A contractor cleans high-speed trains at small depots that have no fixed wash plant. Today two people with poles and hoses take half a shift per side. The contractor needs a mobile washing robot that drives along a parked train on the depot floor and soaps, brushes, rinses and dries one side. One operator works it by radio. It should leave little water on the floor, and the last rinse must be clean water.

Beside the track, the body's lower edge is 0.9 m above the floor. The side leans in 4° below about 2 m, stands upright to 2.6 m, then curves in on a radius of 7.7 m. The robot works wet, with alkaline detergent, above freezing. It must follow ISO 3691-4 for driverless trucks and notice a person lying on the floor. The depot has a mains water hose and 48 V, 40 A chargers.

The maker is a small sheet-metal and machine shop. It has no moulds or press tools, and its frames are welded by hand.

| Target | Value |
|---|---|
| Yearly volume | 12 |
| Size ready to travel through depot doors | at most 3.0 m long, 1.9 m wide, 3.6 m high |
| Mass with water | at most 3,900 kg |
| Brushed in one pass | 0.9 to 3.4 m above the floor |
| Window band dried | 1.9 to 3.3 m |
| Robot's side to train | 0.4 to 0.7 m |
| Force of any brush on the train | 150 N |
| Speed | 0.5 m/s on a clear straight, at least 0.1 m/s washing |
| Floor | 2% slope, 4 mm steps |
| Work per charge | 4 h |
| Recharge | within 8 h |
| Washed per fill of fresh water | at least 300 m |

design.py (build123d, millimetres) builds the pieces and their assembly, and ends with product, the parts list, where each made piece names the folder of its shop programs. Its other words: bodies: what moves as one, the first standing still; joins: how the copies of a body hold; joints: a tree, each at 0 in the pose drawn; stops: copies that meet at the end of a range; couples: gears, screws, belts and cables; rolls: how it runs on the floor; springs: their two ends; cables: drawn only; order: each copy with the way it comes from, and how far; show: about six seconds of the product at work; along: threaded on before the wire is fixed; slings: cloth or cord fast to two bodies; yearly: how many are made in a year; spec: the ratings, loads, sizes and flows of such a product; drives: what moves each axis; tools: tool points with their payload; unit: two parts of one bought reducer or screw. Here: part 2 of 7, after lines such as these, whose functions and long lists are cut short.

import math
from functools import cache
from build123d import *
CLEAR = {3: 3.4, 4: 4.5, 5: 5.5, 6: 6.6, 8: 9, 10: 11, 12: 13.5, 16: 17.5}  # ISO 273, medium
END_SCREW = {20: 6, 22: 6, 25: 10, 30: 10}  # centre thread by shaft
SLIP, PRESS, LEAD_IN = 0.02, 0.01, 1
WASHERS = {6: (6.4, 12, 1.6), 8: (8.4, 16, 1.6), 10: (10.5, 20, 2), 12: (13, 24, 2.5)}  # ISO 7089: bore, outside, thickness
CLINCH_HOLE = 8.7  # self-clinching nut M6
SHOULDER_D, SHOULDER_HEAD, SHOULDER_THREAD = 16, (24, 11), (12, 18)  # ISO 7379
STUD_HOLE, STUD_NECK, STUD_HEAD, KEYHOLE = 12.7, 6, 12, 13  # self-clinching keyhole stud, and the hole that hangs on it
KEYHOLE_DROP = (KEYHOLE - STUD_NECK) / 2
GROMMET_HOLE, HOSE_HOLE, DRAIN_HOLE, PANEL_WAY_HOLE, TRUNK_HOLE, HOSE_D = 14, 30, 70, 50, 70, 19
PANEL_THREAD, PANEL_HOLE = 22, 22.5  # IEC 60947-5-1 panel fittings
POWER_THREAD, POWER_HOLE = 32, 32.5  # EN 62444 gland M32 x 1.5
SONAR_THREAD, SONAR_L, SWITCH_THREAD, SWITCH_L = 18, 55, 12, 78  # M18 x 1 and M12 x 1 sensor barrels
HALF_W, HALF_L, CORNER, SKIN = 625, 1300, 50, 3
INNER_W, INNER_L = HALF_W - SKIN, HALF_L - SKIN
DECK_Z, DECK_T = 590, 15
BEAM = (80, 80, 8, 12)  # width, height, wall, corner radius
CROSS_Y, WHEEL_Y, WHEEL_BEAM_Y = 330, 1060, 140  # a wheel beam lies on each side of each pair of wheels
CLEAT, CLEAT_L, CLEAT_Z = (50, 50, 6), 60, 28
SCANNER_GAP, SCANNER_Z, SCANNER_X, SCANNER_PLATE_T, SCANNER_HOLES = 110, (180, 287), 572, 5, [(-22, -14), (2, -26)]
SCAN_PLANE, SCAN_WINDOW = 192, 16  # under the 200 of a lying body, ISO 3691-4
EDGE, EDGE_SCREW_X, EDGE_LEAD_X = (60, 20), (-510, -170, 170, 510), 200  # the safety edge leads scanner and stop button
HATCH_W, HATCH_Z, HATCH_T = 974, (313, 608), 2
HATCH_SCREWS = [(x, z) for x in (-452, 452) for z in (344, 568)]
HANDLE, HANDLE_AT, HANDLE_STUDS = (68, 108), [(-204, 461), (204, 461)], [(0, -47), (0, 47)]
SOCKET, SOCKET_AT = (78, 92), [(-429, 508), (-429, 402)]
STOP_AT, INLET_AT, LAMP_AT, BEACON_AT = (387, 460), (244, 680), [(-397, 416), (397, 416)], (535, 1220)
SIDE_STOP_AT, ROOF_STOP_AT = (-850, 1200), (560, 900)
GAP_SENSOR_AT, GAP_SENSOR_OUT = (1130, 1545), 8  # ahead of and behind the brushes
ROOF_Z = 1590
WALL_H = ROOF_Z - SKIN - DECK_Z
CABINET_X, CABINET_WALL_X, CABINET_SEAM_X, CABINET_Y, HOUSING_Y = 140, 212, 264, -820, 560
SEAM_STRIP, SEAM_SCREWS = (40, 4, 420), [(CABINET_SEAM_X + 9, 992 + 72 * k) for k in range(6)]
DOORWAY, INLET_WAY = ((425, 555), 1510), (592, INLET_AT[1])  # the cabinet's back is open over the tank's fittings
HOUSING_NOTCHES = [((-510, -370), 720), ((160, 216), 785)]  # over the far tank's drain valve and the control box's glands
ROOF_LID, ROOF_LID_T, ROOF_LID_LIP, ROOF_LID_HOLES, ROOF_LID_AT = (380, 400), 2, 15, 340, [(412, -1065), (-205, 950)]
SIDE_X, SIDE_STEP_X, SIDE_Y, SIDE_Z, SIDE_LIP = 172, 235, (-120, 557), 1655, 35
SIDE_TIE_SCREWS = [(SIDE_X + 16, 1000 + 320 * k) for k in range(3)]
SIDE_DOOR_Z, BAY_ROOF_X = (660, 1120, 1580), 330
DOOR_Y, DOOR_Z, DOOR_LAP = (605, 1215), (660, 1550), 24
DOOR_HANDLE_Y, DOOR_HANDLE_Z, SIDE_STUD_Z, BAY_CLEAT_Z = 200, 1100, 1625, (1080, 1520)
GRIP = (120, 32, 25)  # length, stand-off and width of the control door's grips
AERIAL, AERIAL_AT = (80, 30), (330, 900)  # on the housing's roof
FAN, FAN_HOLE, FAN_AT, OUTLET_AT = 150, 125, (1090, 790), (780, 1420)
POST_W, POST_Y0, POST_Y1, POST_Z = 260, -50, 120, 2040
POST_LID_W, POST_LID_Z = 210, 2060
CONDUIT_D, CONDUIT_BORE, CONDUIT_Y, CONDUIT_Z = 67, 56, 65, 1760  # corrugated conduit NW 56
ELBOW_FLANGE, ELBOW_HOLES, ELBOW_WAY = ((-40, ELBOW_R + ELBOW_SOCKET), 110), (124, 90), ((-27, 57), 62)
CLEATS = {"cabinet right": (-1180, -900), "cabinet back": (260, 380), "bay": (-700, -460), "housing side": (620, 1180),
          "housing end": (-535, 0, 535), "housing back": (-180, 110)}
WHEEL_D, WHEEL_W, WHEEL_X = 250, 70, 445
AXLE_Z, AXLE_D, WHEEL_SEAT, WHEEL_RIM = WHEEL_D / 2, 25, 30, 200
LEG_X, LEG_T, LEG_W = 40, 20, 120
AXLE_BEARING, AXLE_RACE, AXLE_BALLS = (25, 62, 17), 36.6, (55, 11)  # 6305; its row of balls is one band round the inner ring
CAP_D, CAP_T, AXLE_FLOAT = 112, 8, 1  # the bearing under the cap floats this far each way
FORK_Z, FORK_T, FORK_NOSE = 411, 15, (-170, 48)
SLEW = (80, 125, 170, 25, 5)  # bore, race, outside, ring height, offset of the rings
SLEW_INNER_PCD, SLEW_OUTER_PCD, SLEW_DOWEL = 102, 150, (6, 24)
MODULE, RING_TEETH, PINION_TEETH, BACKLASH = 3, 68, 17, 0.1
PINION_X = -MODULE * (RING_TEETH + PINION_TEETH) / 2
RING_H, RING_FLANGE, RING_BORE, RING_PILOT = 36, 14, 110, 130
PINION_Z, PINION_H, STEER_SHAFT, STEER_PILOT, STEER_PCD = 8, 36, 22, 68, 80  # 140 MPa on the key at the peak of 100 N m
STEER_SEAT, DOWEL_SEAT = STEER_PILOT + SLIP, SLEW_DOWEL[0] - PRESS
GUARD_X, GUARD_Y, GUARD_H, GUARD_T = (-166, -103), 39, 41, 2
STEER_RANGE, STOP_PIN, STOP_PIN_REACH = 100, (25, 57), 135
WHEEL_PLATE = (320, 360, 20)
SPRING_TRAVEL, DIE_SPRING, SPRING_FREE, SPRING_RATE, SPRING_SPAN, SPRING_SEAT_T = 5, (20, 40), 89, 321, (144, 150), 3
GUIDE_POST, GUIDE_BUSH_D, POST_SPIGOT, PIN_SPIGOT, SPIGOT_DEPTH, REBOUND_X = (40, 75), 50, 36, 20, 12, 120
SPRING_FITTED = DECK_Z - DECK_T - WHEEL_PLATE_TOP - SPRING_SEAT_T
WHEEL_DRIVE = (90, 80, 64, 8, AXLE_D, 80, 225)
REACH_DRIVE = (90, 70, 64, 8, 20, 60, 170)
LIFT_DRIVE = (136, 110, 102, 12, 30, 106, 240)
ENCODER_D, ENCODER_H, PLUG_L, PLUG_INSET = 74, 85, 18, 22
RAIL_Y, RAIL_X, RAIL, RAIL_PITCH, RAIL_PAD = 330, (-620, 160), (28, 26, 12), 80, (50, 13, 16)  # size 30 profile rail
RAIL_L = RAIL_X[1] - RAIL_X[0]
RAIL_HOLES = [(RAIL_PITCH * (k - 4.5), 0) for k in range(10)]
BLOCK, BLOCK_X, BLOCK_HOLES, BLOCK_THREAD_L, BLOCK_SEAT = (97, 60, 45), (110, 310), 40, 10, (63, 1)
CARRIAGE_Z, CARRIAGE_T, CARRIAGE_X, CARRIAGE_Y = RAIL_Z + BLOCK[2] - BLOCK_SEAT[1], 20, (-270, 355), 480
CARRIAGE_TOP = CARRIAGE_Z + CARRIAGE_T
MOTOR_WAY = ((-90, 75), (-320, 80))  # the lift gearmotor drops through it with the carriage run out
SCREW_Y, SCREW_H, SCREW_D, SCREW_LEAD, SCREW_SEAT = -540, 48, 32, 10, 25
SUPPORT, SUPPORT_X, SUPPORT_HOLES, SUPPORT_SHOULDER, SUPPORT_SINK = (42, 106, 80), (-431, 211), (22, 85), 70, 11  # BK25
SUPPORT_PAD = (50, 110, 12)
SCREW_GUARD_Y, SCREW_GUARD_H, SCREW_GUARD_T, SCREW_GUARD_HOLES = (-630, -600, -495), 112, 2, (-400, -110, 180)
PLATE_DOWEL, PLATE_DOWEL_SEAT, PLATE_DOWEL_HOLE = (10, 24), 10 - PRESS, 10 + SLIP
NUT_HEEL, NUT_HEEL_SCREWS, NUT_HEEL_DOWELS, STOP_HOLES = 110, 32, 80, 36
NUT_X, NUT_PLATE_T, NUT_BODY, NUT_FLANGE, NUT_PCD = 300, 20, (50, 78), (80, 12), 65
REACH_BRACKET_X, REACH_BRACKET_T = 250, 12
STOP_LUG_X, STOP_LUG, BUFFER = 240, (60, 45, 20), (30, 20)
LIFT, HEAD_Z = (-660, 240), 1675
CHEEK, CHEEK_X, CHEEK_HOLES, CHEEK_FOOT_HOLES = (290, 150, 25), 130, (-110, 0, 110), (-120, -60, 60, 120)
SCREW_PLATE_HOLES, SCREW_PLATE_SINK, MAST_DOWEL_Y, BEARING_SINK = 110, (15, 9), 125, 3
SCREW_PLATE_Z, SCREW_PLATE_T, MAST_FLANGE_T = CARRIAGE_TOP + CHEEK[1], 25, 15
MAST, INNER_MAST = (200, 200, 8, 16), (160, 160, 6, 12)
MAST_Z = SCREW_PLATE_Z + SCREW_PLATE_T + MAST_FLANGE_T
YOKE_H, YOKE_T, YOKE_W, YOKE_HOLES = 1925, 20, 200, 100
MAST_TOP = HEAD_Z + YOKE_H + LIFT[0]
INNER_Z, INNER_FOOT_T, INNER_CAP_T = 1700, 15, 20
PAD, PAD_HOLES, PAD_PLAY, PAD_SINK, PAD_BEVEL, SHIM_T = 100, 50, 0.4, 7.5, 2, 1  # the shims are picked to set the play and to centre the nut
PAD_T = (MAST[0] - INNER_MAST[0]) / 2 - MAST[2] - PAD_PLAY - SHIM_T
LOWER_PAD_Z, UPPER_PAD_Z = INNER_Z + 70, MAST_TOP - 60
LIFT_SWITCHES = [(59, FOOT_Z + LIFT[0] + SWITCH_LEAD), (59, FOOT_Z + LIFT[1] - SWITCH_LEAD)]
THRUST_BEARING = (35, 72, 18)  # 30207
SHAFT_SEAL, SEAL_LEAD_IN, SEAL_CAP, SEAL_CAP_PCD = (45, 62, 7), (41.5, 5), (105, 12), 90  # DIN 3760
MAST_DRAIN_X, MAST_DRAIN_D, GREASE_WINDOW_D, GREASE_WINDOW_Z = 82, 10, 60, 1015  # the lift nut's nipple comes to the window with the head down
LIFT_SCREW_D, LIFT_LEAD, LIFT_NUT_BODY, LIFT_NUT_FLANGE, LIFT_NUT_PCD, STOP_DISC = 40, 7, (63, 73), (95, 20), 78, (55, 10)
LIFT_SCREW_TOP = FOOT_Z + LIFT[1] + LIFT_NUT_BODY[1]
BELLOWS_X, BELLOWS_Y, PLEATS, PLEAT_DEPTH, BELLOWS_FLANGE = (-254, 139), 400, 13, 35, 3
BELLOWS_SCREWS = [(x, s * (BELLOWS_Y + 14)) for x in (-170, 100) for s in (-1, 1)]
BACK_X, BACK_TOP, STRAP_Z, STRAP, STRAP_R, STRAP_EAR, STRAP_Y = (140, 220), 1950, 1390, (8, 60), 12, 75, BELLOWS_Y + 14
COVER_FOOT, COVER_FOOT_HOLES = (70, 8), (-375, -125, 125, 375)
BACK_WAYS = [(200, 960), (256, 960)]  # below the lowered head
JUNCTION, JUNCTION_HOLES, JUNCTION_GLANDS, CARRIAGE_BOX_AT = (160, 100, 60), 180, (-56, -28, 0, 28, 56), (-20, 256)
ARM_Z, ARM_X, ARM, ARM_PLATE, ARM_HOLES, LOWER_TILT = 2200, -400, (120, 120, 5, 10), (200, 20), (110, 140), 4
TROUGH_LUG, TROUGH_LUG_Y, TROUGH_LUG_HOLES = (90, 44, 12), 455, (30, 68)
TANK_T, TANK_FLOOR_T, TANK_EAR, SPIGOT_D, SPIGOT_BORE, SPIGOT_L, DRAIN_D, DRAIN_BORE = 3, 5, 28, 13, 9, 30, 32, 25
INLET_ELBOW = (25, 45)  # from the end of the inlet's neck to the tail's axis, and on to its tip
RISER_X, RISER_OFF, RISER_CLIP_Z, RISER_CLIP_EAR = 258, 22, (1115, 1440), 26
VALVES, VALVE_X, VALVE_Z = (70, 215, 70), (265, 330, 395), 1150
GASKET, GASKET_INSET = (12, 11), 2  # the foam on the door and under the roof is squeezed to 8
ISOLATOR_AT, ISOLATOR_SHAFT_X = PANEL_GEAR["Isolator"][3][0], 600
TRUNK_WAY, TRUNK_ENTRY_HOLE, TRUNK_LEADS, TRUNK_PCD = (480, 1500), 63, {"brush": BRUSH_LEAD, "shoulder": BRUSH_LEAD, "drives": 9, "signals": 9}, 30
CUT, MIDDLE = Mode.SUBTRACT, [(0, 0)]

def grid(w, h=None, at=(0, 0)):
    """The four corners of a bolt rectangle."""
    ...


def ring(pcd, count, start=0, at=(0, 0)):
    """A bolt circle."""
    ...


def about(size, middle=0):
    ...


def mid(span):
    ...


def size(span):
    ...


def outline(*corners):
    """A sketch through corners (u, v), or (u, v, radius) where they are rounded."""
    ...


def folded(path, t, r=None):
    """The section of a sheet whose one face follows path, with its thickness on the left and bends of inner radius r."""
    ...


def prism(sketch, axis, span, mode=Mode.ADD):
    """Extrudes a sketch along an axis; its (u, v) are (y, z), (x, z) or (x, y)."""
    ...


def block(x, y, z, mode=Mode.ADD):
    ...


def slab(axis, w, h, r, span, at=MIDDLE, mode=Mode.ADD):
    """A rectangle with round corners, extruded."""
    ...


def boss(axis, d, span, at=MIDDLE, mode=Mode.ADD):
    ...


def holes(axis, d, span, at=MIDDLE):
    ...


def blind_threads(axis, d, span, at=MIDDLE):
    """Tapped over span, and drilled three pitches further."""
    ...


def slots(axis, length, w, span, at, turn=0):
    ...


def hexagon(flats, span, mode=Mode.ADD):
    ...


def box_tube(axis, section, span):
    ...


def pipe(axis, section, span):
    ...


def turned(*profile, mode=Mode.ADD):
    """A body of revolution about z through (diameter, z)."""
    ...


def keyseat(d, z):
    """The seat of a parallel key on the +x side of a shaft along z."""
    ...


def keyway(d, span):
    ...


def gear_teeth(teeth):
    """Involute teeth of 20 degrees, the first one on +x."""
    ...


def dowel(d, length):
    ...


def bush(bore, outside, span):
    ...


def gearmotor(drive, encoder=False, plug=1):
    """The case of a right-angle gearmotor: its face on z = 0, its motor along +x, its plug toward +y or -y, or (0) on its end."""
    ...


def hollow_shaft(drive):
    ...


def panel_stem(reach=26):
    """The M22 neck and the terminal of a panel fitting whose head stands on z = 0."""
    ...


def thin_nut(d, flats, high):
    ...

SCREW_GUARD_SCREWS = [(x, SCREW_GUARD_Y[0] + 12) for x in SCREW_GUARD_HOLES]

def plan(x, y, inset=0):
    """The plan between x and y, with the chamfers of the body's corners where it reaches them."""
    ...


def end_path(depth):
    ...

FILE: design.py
@cache
def make_safety_edge():
    """Its back is on y = 0. It stops the robot at whatever lies below the scanners' plane."""
    depth, h = EDGE
    with BuildPart() as part:
        prism(outline((0, -h / 2), (0, h / 2), (-depth, h / 2, 8), (-depth, -h / 2, 8)), "x", about(2 * (HALF_W - CORNER)))
        holes("y", 5, (-8, 0), [(x, 0) for x in EDGE_SCREW_X])
    return part.part


def scanner_plate(inset, depth):
    """It fills the window's corner; its origin is on the scanner's axis, which lies in the skirt's face."""
    left, right = HALF_W - SCANNER_GAP - SCANNER_X, HALF_W - SCANNER_X - inset
    cut = CORNER - inset * (2 - math.sqrt(2))
    prism(outline((left, inset), (right - cut, inset, 2 * SKIN), (right, cut + inset, 2 * SKIN), (right, depth), (right - cut, depth), (left, CORNER)), "z", (-SCANNER_PLATE_T, 0))


@cache
def make_scanner_shelf():
    with BuildPart() as part:
        scanner_plate(SKIN, SCANNER_GAP - 7)
    return part.part


@cache
def make_scanner_mount():
    """The scanner hangs from it, head down."""
    with BuildPart() as part:
        scanner_plate(0, 75)
        holes("z", CLEAR[5], (-SCANNER_PLATE_T, 0), [(u, -v) for u, v in SCANNER_HOLES])
    return part.part


@cache
def make_scanner():
    top, rim = about(SCAN_WINDOW, SCANNER_Z[1] - SCANNER_PLATE_T - SCAN_PLANE)
    with BuildPart() as part:
        turned((0, 0), (64, 0), (64, 26), (50, 32), (50, top - 18), (72, top - 3), (72, top), (66, top), (70, rim), (72, rim), (72, rim + 2), (0, rim + 2))
        boss("x", 14, (-46, 0), [(-12, 14)])
        holes("z", 5, (0, 12), SCANNER_HOLES)
    return part.part


@cache
def make_hatch():
    through = (-HATCH_T, 0)
    with BuildPart() as part:
        slab("y", HATCH_W, size(HATCH_Z), 10, through, [(0, mid(HATCH_Z))])
        handle_holes("y", through, HANDLE_AT)
        holes("y", PANEL_HOLE, through, [*SOCKET_AT, STOP_AT])
        holes("y", CLEAR[6], through, HATCH_SCREWS)
    return part.part


@cache
def make_recessed_handle():
    w, h = HANDLE
    with BuildPart() as part:
        slab("z", w, h, 4, (0, 3))
        slab("z", w - 20, h - 32, 3, (-20, 0))
        slab("z", w - 24, h - 36, 2, (-18, 3), mode=CUT)
        block((w / 2 - 24, w / 2 - 12), about(h - 36), (1, 3))
        boss("z", 4, (-8, 0), HANDLE_STUDS)
    return part.part


@cache
def make_flap_socket():
    w, h = SOCKET
    with BuildPart() as part:
        slab("z", w, h, 8, (0, 12))
        slab("z", w - 4, h - 12, 10, (12, 28), [(0, -4)])
        chamfer(part.faces().sort_by(Axis.Z)[-1].edges(), 5)
        boss("x", 12, about(w - 24), [(h / 2 - 8, 16)])
        panel_stem(20)
    return part.part


@cache
def make_stop_button():
    with BuildPart() as part:
        turned((0, 0), (30, 0), (30, 10), (22, 12), (22, 18), (46, 18), (46, 26), (38, 32), (20, 35), (0, 35))
        panel_stem(20)
    return part.part


@cache
def make_headlamp():
    with BuildPart() as part:
        turned((0, 0), (80, 0), (80, 10), (74, 14), (66, 14), (66, 10), (50, 16), (26, 20), (0, 21))
        panel_stem(20)
    return part.part


@cache
def make_beacon():
    with BuildPart() as part:
        turned((0, 0), (70, 0), (70, 10), (66, 10), (64, 42), (54, 48), (0, 48))
        panel_stem()
    return part.part


@cache
def make_aerial():
    d, h = AERIAL
    with BuildPart() as part:
        turned((0, 0), (d, 0), (d - 4, h - 6), (d - 16, h), (0, h))
        panel_stem()
    return part.part


@cache
def make_water_inlet():
    with BuildPart() as part:
        turned((0, 0), (52, 0), (52, 6), (44, 8), (44, 34), (40, 36), (32, 36), (32, 14), (0, 14))
        panel_stem()
        holes("z", SPIGOT_BORE, (-26, 14))
    return part.part


@cache
def make_inlet_elbow():
    """Its swivel nut takes the inlet's end, and its tail points along +x."""
    high, reach = INLET_ELBOW
    with BuildPart() as part:
        hexagon(22, (1, 14))
        boss("z", 20, (14, high + 10))
        boss("x", SPIGOT_D, (0, reach), [(0, high)])
        holes("z", 18, (1, 12))
        holes("z", SPIGOT_BORE + 2, (12, high + 6))
        holes("x", SPIGOT_BORE, (0, reach), [(0, high)])
    return part.part


# ---------------------------------------------------------------- cabinets, in the plan of the deck
DOOR_RIM_Y, DOOR_RIM_Z = [about(size(span) + DOOR_LAP, mid(span)) for span in (DOOR_Y, DOOR_Z)]
DOOR_SCREWS = [(y, z) for y in DOOR_RIM_Y for z in (DOOR_Z[0] + 30, *about(280, mid(DOOR_Z)), DOOR_Z[1] - 30)] + [(mid(DOOR_Y), z) for z in DOOR_RIM_Z]
DOOR_STUDS = [(y, DOOR_RIM_Z[1]) for y in about(400, mid(DOOR_Y))]
SIDE_DOOR_SCREWS = [(y, z) for y in (SIDE_Y[0] + 22, SIDE_Y[1] - 22) for z in SIDE_DOOR_Z]
SIDE_DOOR_STUDS = [(y, SIDE_STUD_Z) for y in (SIDE_Y[0] + 22, SIDE_Y[1] - 22)]
BAY_SCREWS = [(y, DECK_Z + CLEAT_Z) for y in CLEATS["bay"]] + [(y, z) for y in (CABINET_Y + CLEAT_Z, SIDE_Y[0] - CLEAT_Z) for z in BAY_CLEAT_Z]
SIDE_PLAN = [(INNER_W, SIDE_Y[1]), (SIDE_STEP_X, SIDE_Y[1]), (SIDE_STEP_X, POST_Y1), (SIDE_X, POST_Y1), (SIDE_X, SIDE_Y[0]), (INNER_W, SIDE_Y[0])]
ELBOW_SCREWS = grid(*ELBOW_HOLES, (mid(ELBOW_FLANGE[0]), 0))
RISER_SCREWS = [(RISER_X + RISER_CLIP_EAR, z) for z in RISER_CLIP_Z]
VALVE_SCREWS = [(mid(VALVE_X) + s * (VALVES[1] / 2 - 12), VALVE_Z + VALVES[2] / 2) for s in (-1, 1)]


def on_deck(points):
    return [(u, z - DECK_Z) for u, z in points]


def handle_holes(axis, through, at):
    slab(axis, HANDLE[0] - 19, HANDLE[1] - 31, 3, through, at, CUT)
    holes(axis, CLEAR[4], through, [(a + u, b + v) for a, b in at for u, v in HANDLE_STUDS])


def door_handles(span):
    return [(y, DOOR_HANDLE_Z) for y in about(2 * DOOR_HANDLE_Y, mid(span))]


def keyholes(studs):
    holes("x", KEYHOLE, (0, SKIN), on_deck([(y, z - KEYHOLE_DROP) for y, z in studs]))


def doorway(x, top, through):
    """Open at its foot, so that the wall comes down over what stands in it."""
    prism(outline((x[0], 0), (x[1], 0), (x[1], top - DECK_Z, 15), (x[0], top - DECK_Z, 15)), "y", through, CUT)


def roof_opening(at):
    slab("z", ROOF_LID[0] - 80, ROOF_LID[1] - 80, 20, (0, SKIN), [at], CUT)
    holes("z", CLINCH_HOLE, (0, SKIN), grid(ROOF_LID_HOLES, at=at))


@cache
def make_roof_lid():
    """It covers a tank's hand hole."""
    y = ROOF_LID[1] / 2
    with BuildPart() as part:
        prism(folded([(-y, ROOF_LID_LIP), (-y, 0), (y, 0), (y, ROOF_LID_LIP)], ROOF_LID_T), "x", about(ROOF_LID[0]))
        holes("z", CLEAR[6], (0, ROOF_LID_T), grid(ROOF_LID_HOLES))
    return part.part


@cache
def make_cabinet_wing():
    with BuildPart() as part:
        block((CABINET_X, CABINET_SEAM_X), (0, SKIN), (0, WALL_H))
        holes("y", PANEL_HOLE, (0, SKIN), on_deck([INLET_AT]))
    return part.part


@cache
def make_seam_strip():
    """Welded behind the wing and screwed to the cabinet's front, it holds their seam flush."""
    w, t, length = SEAM_STRIP
    with BuildPart() as part:
        slab("y", w, length, 3, (0, t), [(CABINET_SEAM_X, mid([z for _, z in SEAM_SCREWS]) - DECK_Z)])
        holes("y", 4, (0, t), on_deck(SEAM_SCREWS))
    return part.part


@cache
def make_cabinet_front():
    with BuildPart() as part:
        prism(folded([(CABINET_SEAM_X, 0), *end_path(HALF_L + CABINET_Y)[3:]], SKIN), "z", (0, WALL_H))
        holes("y", CLEAR[4], (0, SKIN), on_deck(SEAM_SCREWS))
        holes("x", PANEL_HOLE, (INNER_W, HALF_W), on_deck([(HALF_L + SIDE_STOP_AT[0], SIDE_STOP_AT[1])]))
        holes("x", CLEAR[6], (INNER_W, HALF_W), [(HALF_L + y, CLEAT_Z) for y in CLEATS["cabinet right"]])
    return part.part


@cache
def make_cabinet_back():
    depth = HALF_L + CABINET_Y
    with BuildPart() as part:
        prism(folded([(INNER_W, depth), (CABINET_WALL_X, depth), (CABINET_WALL_X, SKIN)], SKIN), "z", (0, WALL_H))
        holes("y", CLEAR[6], (depth - SKIN, depth), [(x, CLEAT_Z) for x in CLEATS["cabinet back"]])
        holes("y", HOSE_HOLE, (depth - SKIN, depth), on_deck([INLET_WAY]))
        doorway(*DOORWAY, (depth - SKIN, depth))
        holes("x", SONAR_THREAD + 0.5, (CABINET_WALL_X, CABINET_WALL_X + SKIN), on_deck([(HALF_L - GAP_SENSOR_AT[0], GAP_SENSOR_AT[1])]))
    return part.part


@cache
def make_cabinet_roof():
    with BuildPart() as part:
        prism(plan((CABINET_WALL_X, HALF_W), (-HALF_L, CABINET_Y)).moved(Pos(0, HALF_L)), "z", (0, SKIN))
        roof_opening((ROOF_LID_AT[0][0], ROOF_LID_AT[0][1] + HALF_L))
    return part.part


@cache
def make_housing_front():
    """Drawn like a skirt, facing -y; it stands turned round at the far end."""
    turn = lambda points: [(HALF_L - y, z - DECK_Z) for y, z in points]
    with BuildPart() as part:
        prism(folded(end_path(HALF_L - HOUSING_Y - SKIN), SKIN), "z", (0, WALL_H))
        holes("y", CLEAR[6], (0, SKIN), [(x, CLEAT_Z) for x in CLEATS["housing end"]])
        holes("x", CLEAR[6], (INNER_W, HALF_W), [(HALF_L - y, CLEAT_Z) for y in CLEATS["housing side"]])
        holes("x", SONAR_THREAD + 0.5, (INNER_W, HALF_W), turn([GAP_SENSOR_AT]))
        slab("x", size(DOOR_Y), size(DOOR_Z), 15, (-HALF_W, -INNER_W), turn([(mid(DOOR_Y), mid(DOOR_Z))]), CUT)
        holes("x", CLINCH_HOLE, (-HALF_W, -INNER_W), turn(DOOR_SCREWS))
        holes("x", STUD_HOLE, (-HALF_W, -INNER_W), turn(DOOR_STUDS))
    return part.part


@cache
def make_housing_back():
    with BuildPart() as part:
        block((-HALF_W, HALF_W), (0, SKIN), (0, WALL_H))
        for notch in HOUSING_NOTCHES:
            doorway(*notch, (0, SKIN))
        holes("y", CLEAR[6], (0, SKIN), [(x, CLEAT_Z) for x in CLEATS["housing back"]])
        holes("y", TRUNK_HOLE, (0, SKIN), on_deck([TRUNK_WAY]))
    return part.part


@cache
def make_housing_roof():
    with BuildPart() as part:
        prism(plan((-HALF_W, HALF_W), (HOUSING_Y, HALF_L)).moved(Pos(0, -HOUSING_Y)), "z", (0, SKIN))
        holes("z", PANEL_HOLE, (0, SKIN), [(x, y - HOUSING_Y) for x, y in (BEACON_AT, ROOF_STOP_AT, AERIAL_AT)])
        roof_opening((ROOF_LID_AT[1][0], ROOF_LID_AT[1][1] - HOUSING_Y))
    return part.part


@cache
def make_control_door():
    through = (0, SKIN)
    with BuildPart() as part:
        slab("x", size(DOOR_Y) + 2 * DOOR_LAP, size(DOOR_Z) + 2 * DOOR_LAP, 10, through, on_deck([(mid(DOOR_Y), mid(DOOR_Z))]))
        holes("x", CLEAR[6], through, on_deck(DOOR_SCREWS))
        holes("x", PANEL_HOLE, through, on_deck([ISOLATOR_AT]))
        slab("x", FAN_HOLE, FAN_HOLE, 3, through, on_deck([FAN_AT, OUTLET_AT]), CUT)
        keyholes(DOOR_STUDS)
    return part.part


@cache
def make_door_grip():
    """Welded on, so that it makes no hole inside the door's gasket."""
    length, high, w = GRIP
    with BuildPart() as part:
        prism(folded([(length / 2, 0), (length / 2, high), (-length / 2, high), (-length / 2, 0)], SKIN), "x", about(w))
    return part.part


def foam_frame(w, h, r):
    wide, t = GASKET
    with BuildPart() as part:
        slab("z", w, h, wide + r, (0, t))
        slab("z", w - 2 * wide, h - 2 * wide, r, (0, t), mode=CUT)
    return part.part


@cache
def make_door_gasket():
    return foam_frame(*[size(span) - 2 * GASKET_INSET for span in (DOOR_Y, DOOR_Z)], 8)


def hooded_filter():
    """A filter mat's frame that snaps into the door, under a hood that is open below."""
    slab("z", FAN, FAN, 6, (0, 25))
    block(about(FAN - 6), (-FAN / 2, FAN / 2 - 6), (4, 23), CUT)
    slab("z", FAN_HOLE, FAN_HOLE, 3, (-20, 0))
    block(about(FAN_HOLE + 1.2), about(30), (-SKIN - 3, -SKIN))
    slots("z", FAN_HOLE - 20, 8, (-20, 4), [(0, 12 * k) for k in range(-4, 5)])


@cache
def make_outlet_filter():
    with BuildPart() as part:
        hooded_filter()
    return part.part


@cache
def make_filter_fan():
    with BuildPart() as part:
        hooded_filter()
        slab("z", 120, 120, 6, (-58, -20))
        slots("z", 80, 8, (-58, -20), [(0, 12 * k) for k in range(-3, 4)])
    return part.part


@cache
def make_isolator_handle():
    """Its slotted coupling takes the cross pin of the isolator's shaft, and lets go of it only when switched off."""
    with BuildPart() as part:
        slab("z", 64, 64, 8, (0, 12))
        slab("z", 16, 60, 6, (12, 34))
        boss("z", PANEL_THREAD, (-14, 0))
        boss("z", 20, (-42, -14))
        holes("z", 16, (-42, -22))
        block(about(3.4), about(20), (-42, -22), CUT)
    return part.part


@cache
def make_cable_gland():
    with BuildPart() as part:
        hexagon(28, (0, 6))
        turned((0, 6), (26, 6), (26, 20), (20, 26), (0, 26))
        panel_stem(15)
        holes("z", 14.5, (-15, 26))
    return part.part


@cache
def make_power_gland():
    with BuildPart() as part:
        hexagon(36, (0, 7))
        turned((0, -14), (POWER_THREAD, -14), (POWER_THREAD, 7), (35, 7), (35, 24), (28, 32), (0, 32))
        holes("z", 19.5, (-14, 32))
    return part.part


@cache
def make_power_gland_nut():
    return thin_nut(POWER_THREAD, 38, 6)


@cache
def make_side_cabinet():
    (y0, y1), x = SIDE_Y, INNER_W
    with BuildPart() as part:
        prism(folded([(x, y1 - SIDE_LIP), *SIDE_PLAN, (x, y0 + SIDE_LIP)], SKIN), "z", (0, SIDE_Z - SKIN - DECK_Z))
        holes("x", CLINCH_HOLE, (x - SKIN, x), on_deck(SIDE_DOOR_SCREWS))
        holes("x", STUD_HOLE, (x - SKIN, x), on_deck(SIDE_DOOR_STUDS))
        holes("y", CLINCH_HOLE, (y0, y0 + SKIN), on_deck(VALVE_SCREWS + RISER_SCREWS))
        holes("y", CLEAR[5], (y0, y0 + SKIN), on_deck(SIDE_TIE_SCREWS))
        slab("y", 220, 300, 20, (y0, y0 + SKIN), [(450, 330)], CUT)  # hose way
        holes("y", TRUNK_HOLE, (y1 - SKIN, y1), on_deck([TRUNK_WAY]))
    return part.part


@cache
def make_side_roof():
    with BuildPart() as part:
        prism(outline(*SIDE_PLAN), "z", (0, SKIN))
        slab("z", POST_W - 40, POST_Y1 - POST_Y0 - 30, 15, (0, SKIN), [(SIDE_X + POST_W / 2, (POST_Y0 + POST_Y1) / 2)], CUT)
    return part.part


@cache
def make_side_door():
    with BuildPart() as part:
        block((0, SKIN), (SIDE_Y[0], HOUSING_Y - 1), (0, SIDE_Z - DECK_Z))
        holes("x", CLEAR[6], (0, SKIN), on_deck(SIDE_DOOR_SCREWS))
        handle_holes("x", (0, SKIN), on_deck(door_handles(SIDE_Y)))
        keyholes(SIDE_DOOR_STUDS)
    return part.part


@cache
def make_bay_cover():
    top = ROOF_Z - DECK_Z
    with BuildPart() as part:
        prism(folded([(0, 0), (0, top), (BAY_ROOF_X - HALF_W, top)], SKIN), "y", (CABINET_Y + 1, SIDE_Y[0] - 1))
        holes("x", CLEAR[6], (-SKIN, 0), on_deck(BAY_SCREWS))
        handle_holes("x", (-SKIN, 0), on_deck(door_handles((CABINET_Y, SIDE_Y[0]))))
    return part.part


def post_half():
    w, l = POST_W / 2, (POST_Y1 - POST_Y0) / 2
    prism(folded([(w - SKIN, l), (-w, l), (-w, -l)], SKIN), "z", (0, POST_Z - SKIN - SIDE_Z))


def elbow_holes(through, at, dip=0):
    """In a wall across x, for an elbow whose mouth points along -y."""
    way, w = ELBOW_WAY
    with BuildSketch() as sketch:
        with Locations(Pos(*at) * Rot(0, 0, 180 + dip)):
            with Locations((mid(way), 0)):
                RectangleRounded(size(way), w, 20)
            with Locations(*ELBOW_SCREWS):
                Circle(CLINCH_HOLE / 2)
    prism(sketch.sketch, "x", through, CUT)


@cache
def make_post_left():
    with BuildPart() as part:
        post_half()
        elbow_holes((-POST_W, 0), (CONDUIT_Y - (POST_Y0 + POST_Y1) / 2, CONDUIT_Z - SIDE_Z))
    return part.part


@cache
def make_post_right():
    with BuildPart() as part:
        post_half()
    return part.part


@cache
def make_post_cap():
    with BuildPart() as part:
        slab("z", POST_W, POST_Y1 - POST_Y0, 2 * SKIN, (0, SKIN))
    return part.part


@cache
def make_post_lid():
    w, depth = POST_LID_W / 2, POST_Y0 - SIDE_Y[0]
    with BuildPart() as part:
        prism(folded([(-w, depth), (-w, 0), (w, 0), (w, depth)], SKIN), "z", (0, POST_LID_Z - SKIN - SIDE_Z))
    return part.part


@cache
def make_post_lid_cap():
    """Its lip closes the lid above the post's cap."""
    depth = POST_Y0 - SIDE_Y[0]
    with BuildPart() as part:
        prism(folded([(depth + 2 * SKIN, POST_Z - POST_LID_Z), (depth + 2 * SKIN, 0), (0, 0)], SKIN), "x", about(POST_LID_W))
    return part.part


# ---------------------------------------------------------------- wheel modules
SPRING_AT, GUIDE_POST_AT, REBOUND_AT = grid(*SPRING_SPAN), *[[(x, y) for y in about(2 * WHEEL_BEAM_Y)] for x in (0, REBOUND_X)]
STOP_PIN_AT = [tuple(Vector(-STOP_PIN_REACH, -s * (FORK_NOSE[1] + STOP_PIN[0] / 2)).rotate(Axis.Z, s * STEER_RANGE))[:2] for s in (-1, 1)]


@cache
def make_wheel_plate():
    w, l, t = WHEEL_PLATE
    with BuildPart() as part:
        slab("z", w, l, 10, (0, t))
        holes("z", RING_PILOT + 0.5, (0, t))
        holes("z", CLEAR[8], (0, t), ring(SLEW_OUTER_PCD, 6, 30))
        holes("z", POST_SPIGOT, (0, t), GUIDE_POST_AT)
        holes("z", PIN_SPIGOT, (0, t), SPRING_AT + STOP_PIN_AT)
        holes("z", CLEAR[SHOULDER_D], (0, t), REBOUND_AT)
    return part.part


def plate_pin(spigot, *profile):
    """Its spigot locates it in the wheel plate, where it is plug-welded from the other side."""
    d, (top, length), c = spigot - SLIP, profile[-1], LEAD_IN
    with BuildPart() as part:
        turned((0, -SPIGOT_DEPTH), (d - 2 * c, -SPIGOT_DEPTH), (d, c - SPIGOT_DEPTH), (d, 0), *profile[:-1], (top, length - c), (top - 2 * c, length), (0, length))
    return part.part


@cache
def make_guide_post():
    d, length = GUIDE_POST
    return plate_pin(POST_SPIGOT, (d - 0.1, 0), (d - 0.1, length))


@cache
def make_spring_seat():
    """Its mandrel guides the spring nearly up to the deck."""
    mandrel, flange = DIE_SPRING[0] - 1, DIE_SPRING[1] + 2
    return plate_pin(PIN_SPIGOT, (flange, 0), (flange, SPRING_SEAT_T), (mandrel, SPRING_SEAT_T), (mandrel, GUIDE_POST[1]))


@cache
def make_stop_pin():
    return plate_pin(PIN_SPIGOT, (STOP_PIN[0], 0), STOP_PIN)


@cache
def make_guide_bush():
    return bush(GUIDE_POST[0], GUIDE_BUSH_D, (0, BEAM[1]))


@cache
def make_wheel_spring():
    return bush(*DIE_SPRING, (0, SPRING_FITTED))


@cache
def make_ring_dowel():
    return dowel(*SLEW_DOWEL)


@cache
def make_fork_plate():
    """The dowels and the gearbox's pilot set the gears' centre distance."""
    through, (nose, w) = (0, FORK_T), FORK_NOSE
    half = [(90, 80, 30), (-60, 80, 40), (-110, w, 40), (nose, w, 20)]
    with BuildPart() as part:
        prism(outline(*half, *[(x, -y, r) for x, y, r in half[::-1]]), "z", through)
        holes("z", 60, through)
        holes("z", 8, through, ring(SLEW_INNER_PCD, 6, 30))
        holes("z", DOWEL_SEAT, through, ring(SLEW_INNER_PCD, 2))
        holes("z", STEER_SEAT, through, [(PINION_X, 0)])
        holes("z", CLEAR[6], through, ring(STEER_PCD, 4, 45, (PINION_X, 0)))
    return part.part


@cache
def make_pinion_guard():
    with BuildPart() as part:
        prism(folded([(GUARD_X[1], GUARD_Y), (GUARD_X[0], GUARD_Y), (GUARD_X[0], -GUARD_Y), (GUARD_X[1], -GUARD_Y)], GUARD_T), "z", (0, GUARD_H))
    return part.part


@cache
def make_fork_leg():
    """The axle runs along z, the outer face is on top, and x points up the fork."""
    w, (_, outside, wide) = LEG_W / 2, AXLE_BEARING
    with BuildPart() as part:
        prism(outline((FORK_Z - AXLE_Z, -w), (FORK_Z - AXLE_Z, w), (-w, w, w - 5), (-w, -w, w - 5)), "z", (0, LEG_T))
        holes("z", outside - 8, (0, LEG_T))
        turned((0, LEG_T - wide), (outside, LEG_T - wide), (outside, LEG_T - 0.5), (outside + 1, LEG_T), (0, LEG_T), mode=CUT)
        holes("z", 8, (0, LEG_T), grid(WHEEL_DRIVE[2]))
    return part.part

@cache
def make_axle():
    """Both bearing seats are k5. The drive side's bearing locates it, and the other one floats in its leg."""
    out, hub = LEG_X + LEG_T, WHEEL_W / 2
    tail, end = out + AXLE_FLOAT, out + WHEEL_DRIVE[1] - 1
    inner, seat, shaft, wheel, c = tail - AXLE_BEARING[2], AXLE_D + PRESS, AXLE_D - SLIP, WHEEL_SEAT - SLIP, LEAD_IN
    with BuildPart() as part:
        turned((0, -tail), (seat - 2 * c, -tail), (seat, c - tail), (seat, -inner), (33, -inner), (33, 3 - inner), (40, 3 - inner), (40, -hub),
               (wheel, -hub), (wheel, hub - 1 - c), (wheel - 2 * c, hub - 1), (seat, hub - 1), (seat, out - c), (shaft, out - c),
               (shaft, end - c), (shaft - 2 * c, end), (0, end))
        keyseat(WHEEL_SEAT, 0)
        keyseat(AXLE_D, out + WHEEL_DRIVE[1] / 2)
        blind_threads("z", END_SCREW[AXLE_D], (end, end - 22))
    return part.part


@cache
def make_axle_spacer():
    length, bore = LEG_X + LEG_T - AXLE_BEARING[2] - WHEEL_W / 2, AXLE_D + 0.1
    with BuildPart() as part:
        turned((bore, 0), (40, 0), (40, length - 2), (33, length - 2), (33, length), (bore, length))
    return part.part


@cache
def make_axle_cap():
    """Its recess clears the floating bearing's outer ring."""
    recess, depth = AXLE_BEARING[1] + 2, 2 * AXLE_FLOAT
    with BuildPart() as part:
        turned((0, depth), (recess, depth), (recess, 0), (CAP_D, 0), (CAP_D, CAP_T - 2), (CAP_D - 4, CAP_T), (0, CAP_T))
        holes("z", CLEAR[8], (0, CAP_T), grid(WHEEL_DRIVE[2]))
    return part.part


def raceway(play):
    (d, w), high = AXLE_BALLS, AXLE_BEARING[2]
    low, top = about(w + play, high / 2)
    return [(AXLE_RACE + play, 0), (AXLE_RACE + play, low), (d + play, low), (d + play, top), (AXLE_RACE + play, top), (AXLE_RACE + play, high)]


@cache
def make_axle_bearing_inner():
    bore, _, high = AXLE_BEARING
    with BuildPart() as part:
        turned((bore, 0), *raceway(0), (bore, high))
    return part.part


@cache
def make_axle_bearing_outer():
    _, outside, high = AXLE_BEARING
    with BuildPart() as part:
        turned((outside, 0), (outside, high), *raceway(0.1)[::-1])
    return part.part


@cache
def make_wheel():
    w = WHEEL_W / 2
    half = [(WHEEL_SEAT, w - 1), (WHEEL_SEAT + 2, w), (70, w), (76, 10), (WHEEL_RIM - 24, 10), (WHEEL_RIM - 14, w), (WHEEL_RIM, w)]
    with BuildPart() as part:
        turned(*half, *[(d, -z) for d, z in half[::-1]])
        keyway(WHEEL_SEAT, (-w, w))
    return part.part


@cache
def make_tyre():
    w = WHEEL_W / 2
    half = [(WHEEL_RIM, w), (WHEEL_D - 16, w), (WHEEL_D, w - 5)]
    with BuildPart() as part:
        turned(*half, *[(d, -z) for d, z in half[::-1]])
    return part.part


@cache
def make_wheel_gearmotor():
    return gearmotor(WHEEL_DRIVE)


@cache
def make_wheel_drive_sleeve():
    return hollow_shaft(WHEEL_DRIVE)


@cache
def make_slewing_ring_inner():
    bore, race, _, high, _ = SLEW
    with BuildPart() as part:
        pipe("z", (race - 0.1, (race - 0.1 - bore) / 2), (0, high))
        holes("z", CLEAR[8], (0, high), ring(SLEW_INNER_PCD, 6, 30))
        holes("z", 14, (high - 9, high), ring(SLEW_INNER_PCD, 6, 30))
        holes("z", SLEW_DOWEL[0] + SLIP, (0, high), ring(SLEW_INNER_PCD, 2))
    return part.part


@cache
def make_slewing_ring_outer():
    _, race, outside, high, _ = SLEW
    with BuildPart() as part:
        pipe("z", (outside, (outside - race) / 2), (0, high))
        holes("z", 8, (0, high), ring(SLEW_OUTER_PCD, 6, 30))
    return part.part


RING_SEAT = (SLEW[2] + 0.06, RING_H - RING_FLANGE)


@cache
def make_ring_gear():
    seat, depth = RING_SEAT
    with BuildPart() as part:
        prism(gear_teeth(RING_TEETH), "z", (0, RING_H))
        turned((0, RING_H), (RING_PILOT, RING_H), (RING_PILOT, RING_H + 3), (RING_PILOT - 2, RING_H + 4), (0, RING_H + 4))
        turned((0, 0), (seat + 2, 0), (seat, 1), (seat, depth), (RING_BORE, depth), (RING_BORE, RING_H + 4), (0, RING_H + 4), mode=CUT)
        holes("z", CLEAR[8], (0, RING_H), ring(SLEW_OUTER_PCD, 6, 30))
    return part.part


@cache
def make_steering_pinion():
    with BuildPart() as part:
        prism(gear_teeth(PINION_TEETH), "z", (0, PINION_H))
        turned((0, 0), (STEER_SHAFT + 1, 0), (STEER_SHAFT, 0.5), (STEER_SHAFT, PINION_H), (0, PINION_H), mode=CUT)
        keyway(STEER_SHAFT, (0, PINION_H))
    return part.part


@cache
def make_steering_gearmotor():
    with BuildPart() as part:
        turned((0, -85), (90, -85), (90, 0), (STEER_PILOT, 0), (STEER_PILOT, 4), (STEER_PILOT - 2, 5), (0, 5))
        slab("z", 60, 60, 8, (-185, -85))
        boss("y", 22, (30, 30 + PLUG_L), [(0, -155)])
        holes("z", 30.1, (-22, 5))
        holes("z", 6, (-14, 0), ring(STEER_PCD, 4, 45))
    return part.part


@cache
def make_steering_shaft():
    d, end = STEER_SHAFT - SLIP, PINION_Z + PINION_H - 0.5
    with BuildPart() as part:
        turned((0, -20), (30, -20), (30, PINION_Z), (d, PINION_Z), (d, end - 0.5), (d - 1, end), (0, end))
        keyseat(STEER_SHAFT, PINION_Z + PINION_H / 2)
        holes("z", END_SCREW[STEER_SHAFT], (end - 16, end))
    return part.part


# ---------------------------------------------------------------- reach slide
SCREW_Z = DECK_Z + SUPPORT_PAD[2] + SCREW_H
BLOCK_SCREWS = [p for x in BLOCK_X for s in (-1, 1) for p in grid(BLOCK_HOLES, at=(x, s * RAIL_Y))]
TROUGH_SCREWS = [(CARRIAGE_X[0] + x, s * TROUGH_LUG_Y) for x in TROUGH_LUG_HOLES for s in (-1, 1)]
CHEEK_SCREWS = [(s * CHEEK_X, y) for s in (-1, 1) for y in CHEEK_FOOT_HOLES]
COVER_FOOT_SCREWS = [(mid(BACK_X), y) for y in COVER_FOOT_HOLES]
HEEL_SCREWS, HEEL_DOWELS = [[(NUT_X + NUT_PLATE_T / 2, y) for y in about(span, NUT_HEEL / 2 - CARRIAGE_Y)] for span in (NUT_HEEL_SCREWS, NUT_HEEL_DOWELS)]
STOP_SCREWS = [(STOP_LUG_X, y) for y in about(STOP_HOLES)]
CARRIAGE_BOX_SCREWS = [(CARRIAGE_BOX_AT[0], CARRIAGE_BOX_AT[1] + s * JUNCTION_HOLES / 2) for s in (-1, 1)]


@cache
def make_rail_pad():
    """Its seat and shoulder are milled on the welded frame, together with the support pads."""
    w, t, shoulder = RAIL_PAD
    with BuildPart() as part:
        block(about(RAIL_L), about(w), (0, t))
        block(about(RAIL_L), (RAIL[0] / 2, w / 2), (t, shoulder))
        holes("z", 8, (0, t), RAIL_HOLES)
    return part.part


@cache
def make_support_pad():
    w, l, t = SUPPORT_PAD
    with BuildPart() as part:
        block(about(w), about(l), (0, t))
        holes("z", 10, (0, t), grid(*SUPPORT_HOLES))
    return part.part


@cache
def make_screw_guard():
    (foot, wall, edge), h = SCREW_GUARD_Y, SCREW_GUARD_H
    with BuildPart() as part:
        prism(folded([(foot, 0), (wall, 0), (wall, h), (edge, h)], SCREW_GUARD_T), "x", SUPPORT_X)
        holes("z", CLEAR[6], (0, SCREW_GUARD_T), SCREW_GUARD_SCREWS)
    return part.part


def rail_section(play=0):
    w, h = RAIL[0] / 2 + play, RAIL[1] + play
    half = [(w, 0), (w, 7), (w - 4, 11), (w - 4, 15), (w, 19), (w, h)]
    return outline(*half, *[(-u, v) for u, v in half[::-1]])


@cache
def make_reach_rail():
    with BuildPart() as part:
        prism(rail_section(), "x", about(RAIL_L))
        holes("z", CLEAR[8], (0, RAIL[1]), RAIL_HOLES)
        holes("z", 14, (RAIL[1] - RAIL[2], RAIL[1]), RAIL_HOLES)
    return part.part


@cache
def make_reach_block():
    length, w, h = BLOCK
    with BuildPart() as part:
        block(about(length - 26), about(w), (6, h))
        block(about(length), about(w - 4), (7, h - 4))
        prism(rail_section(0.04), "x", about(length), CUT)
        holes("z", 8, (h - BLOCK_THREAD_L, h), grid(BLOCK_HOLES))
    return part.part


@cache
def make_carriage_plate():
    """Nothing is welded to it, so its seats stay as they are milled."""
    through = (0, CARRIAGE_T)
    with BuildPart() as part:
        slab("z", size(CARRIAGE_X), 2 * CARRIAGE_Y, 10, through, [(mid(CARRIAGE_X), 0)])
        for y in (-RAIL_Y, RAIL_Y):
            block(CARRIAGE_X, about(BLOCK_SEAT[0], y), (0, BLOCK_SEAT[1]), CUT)
        holes("z", CLEAR[8], through, BLOCK_SCREWS)
        holes("z", CLEAR[10], through, HEEL_SCREWS + STOP_SCREWS)
        holes("z", CLEAR[12], through, CHEEK_SCREWS)
        holes("z", PLATE_DOWEL_HOLE, through, HEEL_DOWELS)
        holes("z", 8, through, TROUGH_SCREWS + COVER_FOOT_SCREWS)
        holes("z", 6, through, BELLOWS_SCREWS + CARRIAGE_BOX_SCREWS)
        slab("z", *map(size, MOTOR_WAY), 20, through, [tuple(map(mid, MOTOR_WAY))], CUT)
    return part.part


@cache
def make_nut_plate():
    """On the ball screw's axis; its heel is screwed and dowelled under the carriage plate."""
    edge, top, through = -CARRIAGE_Y - SCREW_Y, CARRIAGE_Z - SCREW_Z, (0, NUT_PLATE_T)
    shift = lambda points: [(y - SCREW_Y, x - NUT_X) for x, y in points]
    with BuildPart() as part:
        prism(outline((-45, -42, 20), (edge + NUT_HEEL, -42, 5), (edge + NUT_HEEL, top), (edge - 4, top, 3), (edge - 4, 42), (-45, 42, 20)), "z", through)
        holes("z", NUT_BODY[0] + 1.5, through)  # the nut is set to the screw
        holes("z", 8, through, ring(NUT_PCD, 4, 45))
        blind_threads("y", 10, (top, top - 20), shift(HEEL_SCREWS))
        holes("y", PLATE_DOWEL_SEAT, (-42, top), shift(HEEL_DOWELS))
    return part.part


@cache
def make_plate_dowel():
    return dowel(*PLATE_DOWEL)


@cache
def make_carriage_stop():
    """Screwed under the carriage plate, it meets the buffers."""
    w, h, t = STOP_LUG
    with BuildPart() as part:
        block(about(w), (0, h), about(t))
        blind_threads("y", 10, (0, 20), [(u, 0) for u in about(STOP_HOLES)])
    return part.part


@cache
def make_stop_lug():
    w, h, t = STOP_LUG
    with BuildPart() as part:
        prism(outline((-w / 2, 0), (w / 2, 0), (w / 2, h, 10), (-w / 2, h, 10)), "z", about(t))
        holes("z", 8, about(t), [(0, (CARRIAGE_Z - DECK_Z) / 2)])
    return part.part


@cache
def make_buffer():
    d, h = BUFFER
    with BuildPart() as part:
        turned((0, -16), (8, -16), (8, 0), (d, 0), (d, h - 3), (d - 6, h), (0, h))
    return part.part


@cache
def make_ball_screw():
    """From the gearbox's face; +z points into the gearbox."""
    far, near = SUPPORT_X[0] - REACH_BRACKET_X, SUPPORT_X[1] - REACH_BRACKET_X
    half, d, end, seat = SUPPORT[0] / 2, REACH_DRIVE[4] - SLIP, REACH_DRIVE[1] - 1, SCREW_SEAT + PRESS
    with BuildPart() as part:
        turned((0, far - half), (seat, far - half), (seat, far + half), (SCREW_D, far + half), (SCREW_D, near - half),
               (seat, near - half), (seat, 0), (d, 0), (d, end - 1), (d - 2, end), (0, end))
        keyseat(REACH_DRIVE[4], REACH_DRIVE[1] / 2)
        holes("z", END_SCREW[REACH_DRIVE[4]], (end - 16, end))
    return part.part


def flanged_nut(bore, body, flange, pcd):
    with BuildPart() as part:
        boss("z", flange[0], (-flange[1], 0))
        boss("z", body[0], (0, body[1]))
        holes("z", bore + 0.1, (-flange[1], body[1]))
        holes("z", CLEAR[8], (-flange[1], 0), ring(pcd, 4, 45))
    return part.part


@cache
def make_ball_nut():
    return flanged_nut(SCREW_D, NUT_BODY, NUT_FLANGE, NUT_PCD)


@cache
def make_screw_support():
    (t, w, h), shoulder = SUPPORT, SUPPORT_SHOULDER - SCREW_H
    with BuildPart() as part:
        block(about(t), about(w), (-SCREW_H, shoulder))
        block(about(t), about(64), (0, h - SCREW_H))
        holes("x", 38.1, about(t))
        holes("z", CLEAR[10], (-SCREW_H, shoulder), grid(*SUPPORT_HOLES))
        holes("z", 17, (shoulder - SUPPORT_SINK, shoulder), grid(*SUPPORT_HOLES))
    return part.part


@cache
def make_screw_support_ring():
    return bush(SCREW_SEAT, 38, about(SUPPORT[0]))


@cache
def make_reach_bracket():
    through = (-REACH_BRACKET_T, 0)
    with BuildPart() as part:
        prism(outline((-60, DECK_Z - SCREW_Z), (60, DECK_Z - SCREW_Z), (60, 50, 15), (-60, 50, 15)), "z", through)
        holes("z", 40, through)
        holes("z", 8, through, grid(REACH_DRIVE[2]))
    return part.part


@cache
def make_reach_gearmotor():
    return gearmotor(REACH_DRIVE)


@cache
def make_reach_drive_sleeve():
    return hollow_shaft(REACH_DRIVE)


@cache
def make_limit_switch():
    """Its face is on z = 0."""
    with BuildPart() as part:
        turned((0, 0), (SWITCH_THREAD - 1, 0), (SWITCH_THREAD, -0.5), (SWITCH_THREAD, 10 - SWITCH_L), (9, 8 - SWITCH_L), (9, -SWITCH_L), (0, -SWITCH_L))
    return part.part


@cache
def make_ultrasonic_head():
    """Its face is on z = 0."""
    with BuildPart() as part:
        turned((0, -1), (13, -1), (13, 0), (SONAR_THREAD - 1, 0), (SONAR_THREAD, -0.5), (SONAR_THREAD, 10 - SONAR_L), (12, 8 - SONAR_L), (12, -SONAR_L), (0, -SONAR_L))
    return part.part


make_level_head = make_gap_sensor = make_ultrasonic_head


@cache
def make_junction_box():
    w, l, h = JUNCTION
    with BuildPart() as part:
        slab("z", JUNCTION_HOLES + 20, 30, 6, (0, 4))
        slab("z", w, l, 8, (0, h - 12))
        slab("z", w + 2, l + 2, 9, (h - 12, h))
        boss("y", 26, about(l + 24), [(x, 25) for x in JUNCTION_GLANDS])
        holes("z", CLEAR[6], (0, 4), [(-JUNCTION_HOLES / 2, 0), (JUNCTION_HOLES / 2, 0)])
    return part.part


# ---------------------------------------------------------------- mast and lift
MAST_SCREWS = [(s * CHEEK_X, y) for s in (-1, 1) for y in CHEEK_HOLES]
SCREW_PLATE_SCREWS, MAST_DOWELS = grid(2 * CHEEK_X, SCREW_PLATE_HOLES), [(0, y) for y in about(2 * MAST_DOWEL_Y)]
THRUST_SEAT = THRUST_BEARING[1] - 0.03
ARM_SCREWS = grid(*ARM_HOLES, (0, ARM_Z))


@cache
def make_mast_cheek():
    w, h, t = CHEEK
    with BuildPart() as part:
        block(about(w), (0, h), about(t))
        blind_threads("y", 12, (h, h - 24), [(x, 0) for x in CHEEK_HOLES])
        blind_threads("y", 8, (h, h - 18), [(x, 0) for x in about(SCREW_PLATE_HOLES)])
        blind_threads("y", 12, (0, 24), [(x, 0) for x in CHEEK_FOOT_HOLES])
    return part.part


@cache
def make_screw_plate():
    """Its dowels centre the mast on the bearing's seat."""
    t, outside, high = SCREW_PLATE_T, THRUST_SEAT, THRUST_BEARING[2] + BEARING_SINK
    with BuildPart() as part:
        slab("z", CHEEK[0], CHEEK[0], 10, (0, t))
        holes("z", outside - 10, (0, t))
        turned((0, t - high), (outside, t - high), (outside, t - 0.5), (outside + 1, t), (0, t), mode=CUT)
        holes("z", 12, (0, t), grid(LIFT_DRIVE[2]))
        holes("z", CLEAR[12], (0, t), MAST_SCREWS)
        holes("z", CLEAR[8], (0, t), SCREW_PLATE_SCREWS)
        holes("z", SCREW_PLATE_SINK[0], (t - SCREW_PLATE_SINK[1], t), SCREW_PLATE_SCREWS)
        holes("z", PLATE_DOWEL_SEAT, (0, t), MAST_DOWELS)
        blind_threads("z", 5, (t, t - 12), ring(SEAL_CAP_PCD, 4))
        holes("z", MAST_DRAIN_D, (0, t), [(-MAST_DRAIN_X, 0), (MAST_DRAIN_X, 0)])
    return part.part


@cache
def make_seal_cap():
    """It keeps the grease in the thrust bearing, and the water out. Its spigot centres it in the bearing's seat."""
    (bore, seat, wide), (d, t) = SHAFT_SEAL, SEAL_CAP
    spigot, tip = THRUST_BEARING[1] - 0.1, 0.5 - BEARING_SINK
    with BuildPart() as part:
        turned((bore + 10, tip), (spigot - 1, tip), (spigot, tip + 0.5), (spigot, 0), (d, 0), (d, t), (seat + 2, t), (seat, t - 1), (seat, t - wide - 1), (bore + 10, t - wide - 1))
        holes("z", CLEAR[5], (0, t), ring(SEAL_CAP_PCD, 4))
    return part.part


@cache
def make_shaft_seal():
    return bush(*SHAFT_SEAL[:2], (0, SHAFT_SEAL[2]))


@cache
def make_thrust_bearing_cup():
    return bush(52.1, THRUST_BEARING[1], (0, THRUST_BEARING[2]))


@cache
def make_thrust_bearing_cone():
    return bush(THRUST_BEARING[0], 52, (0, THRUST_BEARING[2]))


@cache
def make_lift_screw():
    """From the gearbox's face; +z points down into the gearbox. A polished cone leads its collar into the shaft seal."""
    d, end, t, top = LIFT_DRIVE[4] - SLIP, LIFT_DRIVE[1] - 1, BEARING_SINK - SCREW_PLATE_T, SCREW_PLATE_Z - LIFT_SCREW_TOP
    nose, cone = SEAL_LEAD_IN
    with BuildPart() as part:
        turned((0, top), (LIFT_SCREW_D - 8, top), (LIFT_SCREW_D, top + 4), (LIFT_SCREW_D, t - 23), (SHAFT_SEAL[0], t - 18), (SHAFT_SEAL[0], t - cone), (nose, t),
               (THRUST_BEARING[0] + PRESS, t), (THRUST_BEARING[0] + PRESS, 0), (d, 0), (d, end - 1), (d - 2, end), (0, end))
        keyseat(LIFT_DRIVE[4], LIFT_DRIVE[1] / 2)
        holes("z", END_SCREW[LIFT_DRIVE[4]], (end - 24, end))
        holes("z", 10, (top, top + 24))
    return part.part


@cache
def make_stop_disc():
    """On the lift screw's top: the nut can't run off."""
    return bush(CLEAR[10], STOP_DISC[0], (0, STOP_DISC[1]))


@cache
def make_lift_nut():
    (d, t), nipple = LIFT_NUT_FLANGE, 14
    with BuildPart() as part:
        add(flanged_nut(LIFT_SCREW_D, LIFT_NUT_BODY, LIFT_NUT_FLANGE, LIFT_NUT_PCD))
        boss("y", 10, (-d / 2 - 5, 2 - d / 2), [(0, -t / 2)])
        boss("y", 6.5, (-d / 2 - nipple, -d / 2), [(0, -t / 2)])  # grease nipple DIN 71412
        holes("y", 2, (-d / 2 - nipple, 0), [(0, -t / 2)])
    return part.part


@cache
def make_lift_gearmotor():
    return gearmotor(LIFT_DRIVE)


@cache
def make_lift_drive_sleeve():
    return hollow_shaft(LIFT_DRIVE)


@cache
def make_mast_flange():
    through, bore = (0, MAST_FLANGE_T), MAST[0] - 2 * MAST[2]
    with BuildPart() as part:
        slab("z", CHEEK[0], CHEEK[0], 10, through)
        slab("z", bore + 2, bore + 2, 8, through, mode=CUT)
        holes("z", CLEAR[12], through, MAST_SCREWS)
        holes("z", PLATE_DOWEL_HOLE, through, MAST_DOWELS)  # reamed after welding, from the mast's bore
    return part.part


def pad_holes(z):
    return [(0, z - PAD_HOLES / 2), (0, z + PAD_HOLES / 2)]


@cache
def make_mast():
    across = about(MAST[0])
    with BuildPart() as part:
        box_tube("z", MAST, (0, MAST_TOP - MAST_Z))
        for axis in "xy":
            holes(axis, CLEAR[4], across, pad_holes(UPPER_PAD_Z - MAST_Z))
        holes("x", 8, (across[0], 0), [(y, z - MAST_Z) for y, z in ARM_SCREWS])
        holes("x", SWITCH_THREAD, (0, across[1]), [(y, z - MAST_Z) for y, z in LIFT_SWITCHES])
        holes("y", GREASE_WINDOW_D, (across[0], 0), [(0, GREASE_WINDOW_Z - MAST_Z)])
    return part.part


@cache
def make_inner_mast():
    with BuildPart() as part:
        box_tube("z", INNER_MAST, (0, HEAD_Z + YOKE_H - INNER_CAP_T - INNER_Z))
        for axis in "xy":
            holes(axis, 6, about(INNER_MAST[0]), pad_holes(LOWER_PAD_Z - INNER_Z))
    return part.part


@cache
def make_inner_mast_foot():
    through = (0, INNER_FOOT_T)
    with BuildPart() as part:
        slab("z", INNER_MAST[0], INNER_MAST[0], INNER_MAST[3], through)
        holes("z", LIFT_NUT_BODY[0] + 0.5, through)
        holes("z", 8, through, ring(LIFT_NUT_PCD, 4, 45))
    return part.part


@cache
def make_inner_mast_cap():
    through = (0, INNER_CAP_T)
    with BuildPart() as part:
        slab("z", INNER_MAST[0], INNER_MAST[0], INNER_MAST[3], through)
        holes("z", 12, through, grid(YOKE_HOLES))
    return part.part


def slide_pad():
    block(about(PAD), about(PAD), (0, PAD_T))
    chamfer(faces().sort_by(Axis.Z)[-1].edges().filter_by(Axis.X), PAD_BEVEL)


@cache
def make_lower_pad():
    with BuildPart() as part:
        slide_pad()
        holes("z", CLEAR[6], (0, PAD_T), pad_holes(0))
        holes("z", WASHERS[6][1] + 1, (PAD_T - PAD_SINK, PAD_T), pad_holes(0))
    return part.part


@cache
def make_upper_pad():
    with BuildPart() as part:
        slide_pad()
        holes("z", 4, (0, PAD_T), pad_holes(0))
    return part.part


@cache
def make_pad_shim():
    with BuildPart() as part:
        slab("z", PAD, PAD, 3, (0, SHIM_T))
        holes("z", CLEAR[6], (0, SHIM_T), pad_holes(0))
    return part.part


@cache
def make_mast_cover():
    depth, y = size(BACK_X), BELLOWS_Y
    with BuildPart() as part:
        prism(folded([(-depth, -y), (0, -y), (0, y), (-depth, y)], SKIN), "z", (0, BACK_TOP - CARRIAGE_TOP))
        for d, (u, z) in zip((POWER_HOLE, PANEL_HOLE), BACK_WAYS):
            holes("x", d, (-SKIN, 0), [(u, z - CARRIAGE_TOP)])
    return part.part


@cache
def make_cover_foot():
    """Welded into the mast cover's lower end, and screwed to the carriage plate."""
    w, t = COVER_FOOT
    with BuildPart() as part:
        slab("z", w, 2 * (BELLOWS_Y - SKIN) - 1, 5, (0, t), [(BACK_X[1] - SKIN - w / 2, 0)])
        holes("z", CLEAR[8], (0, t), COVER_FOOT_SCREWS)
    return part.part
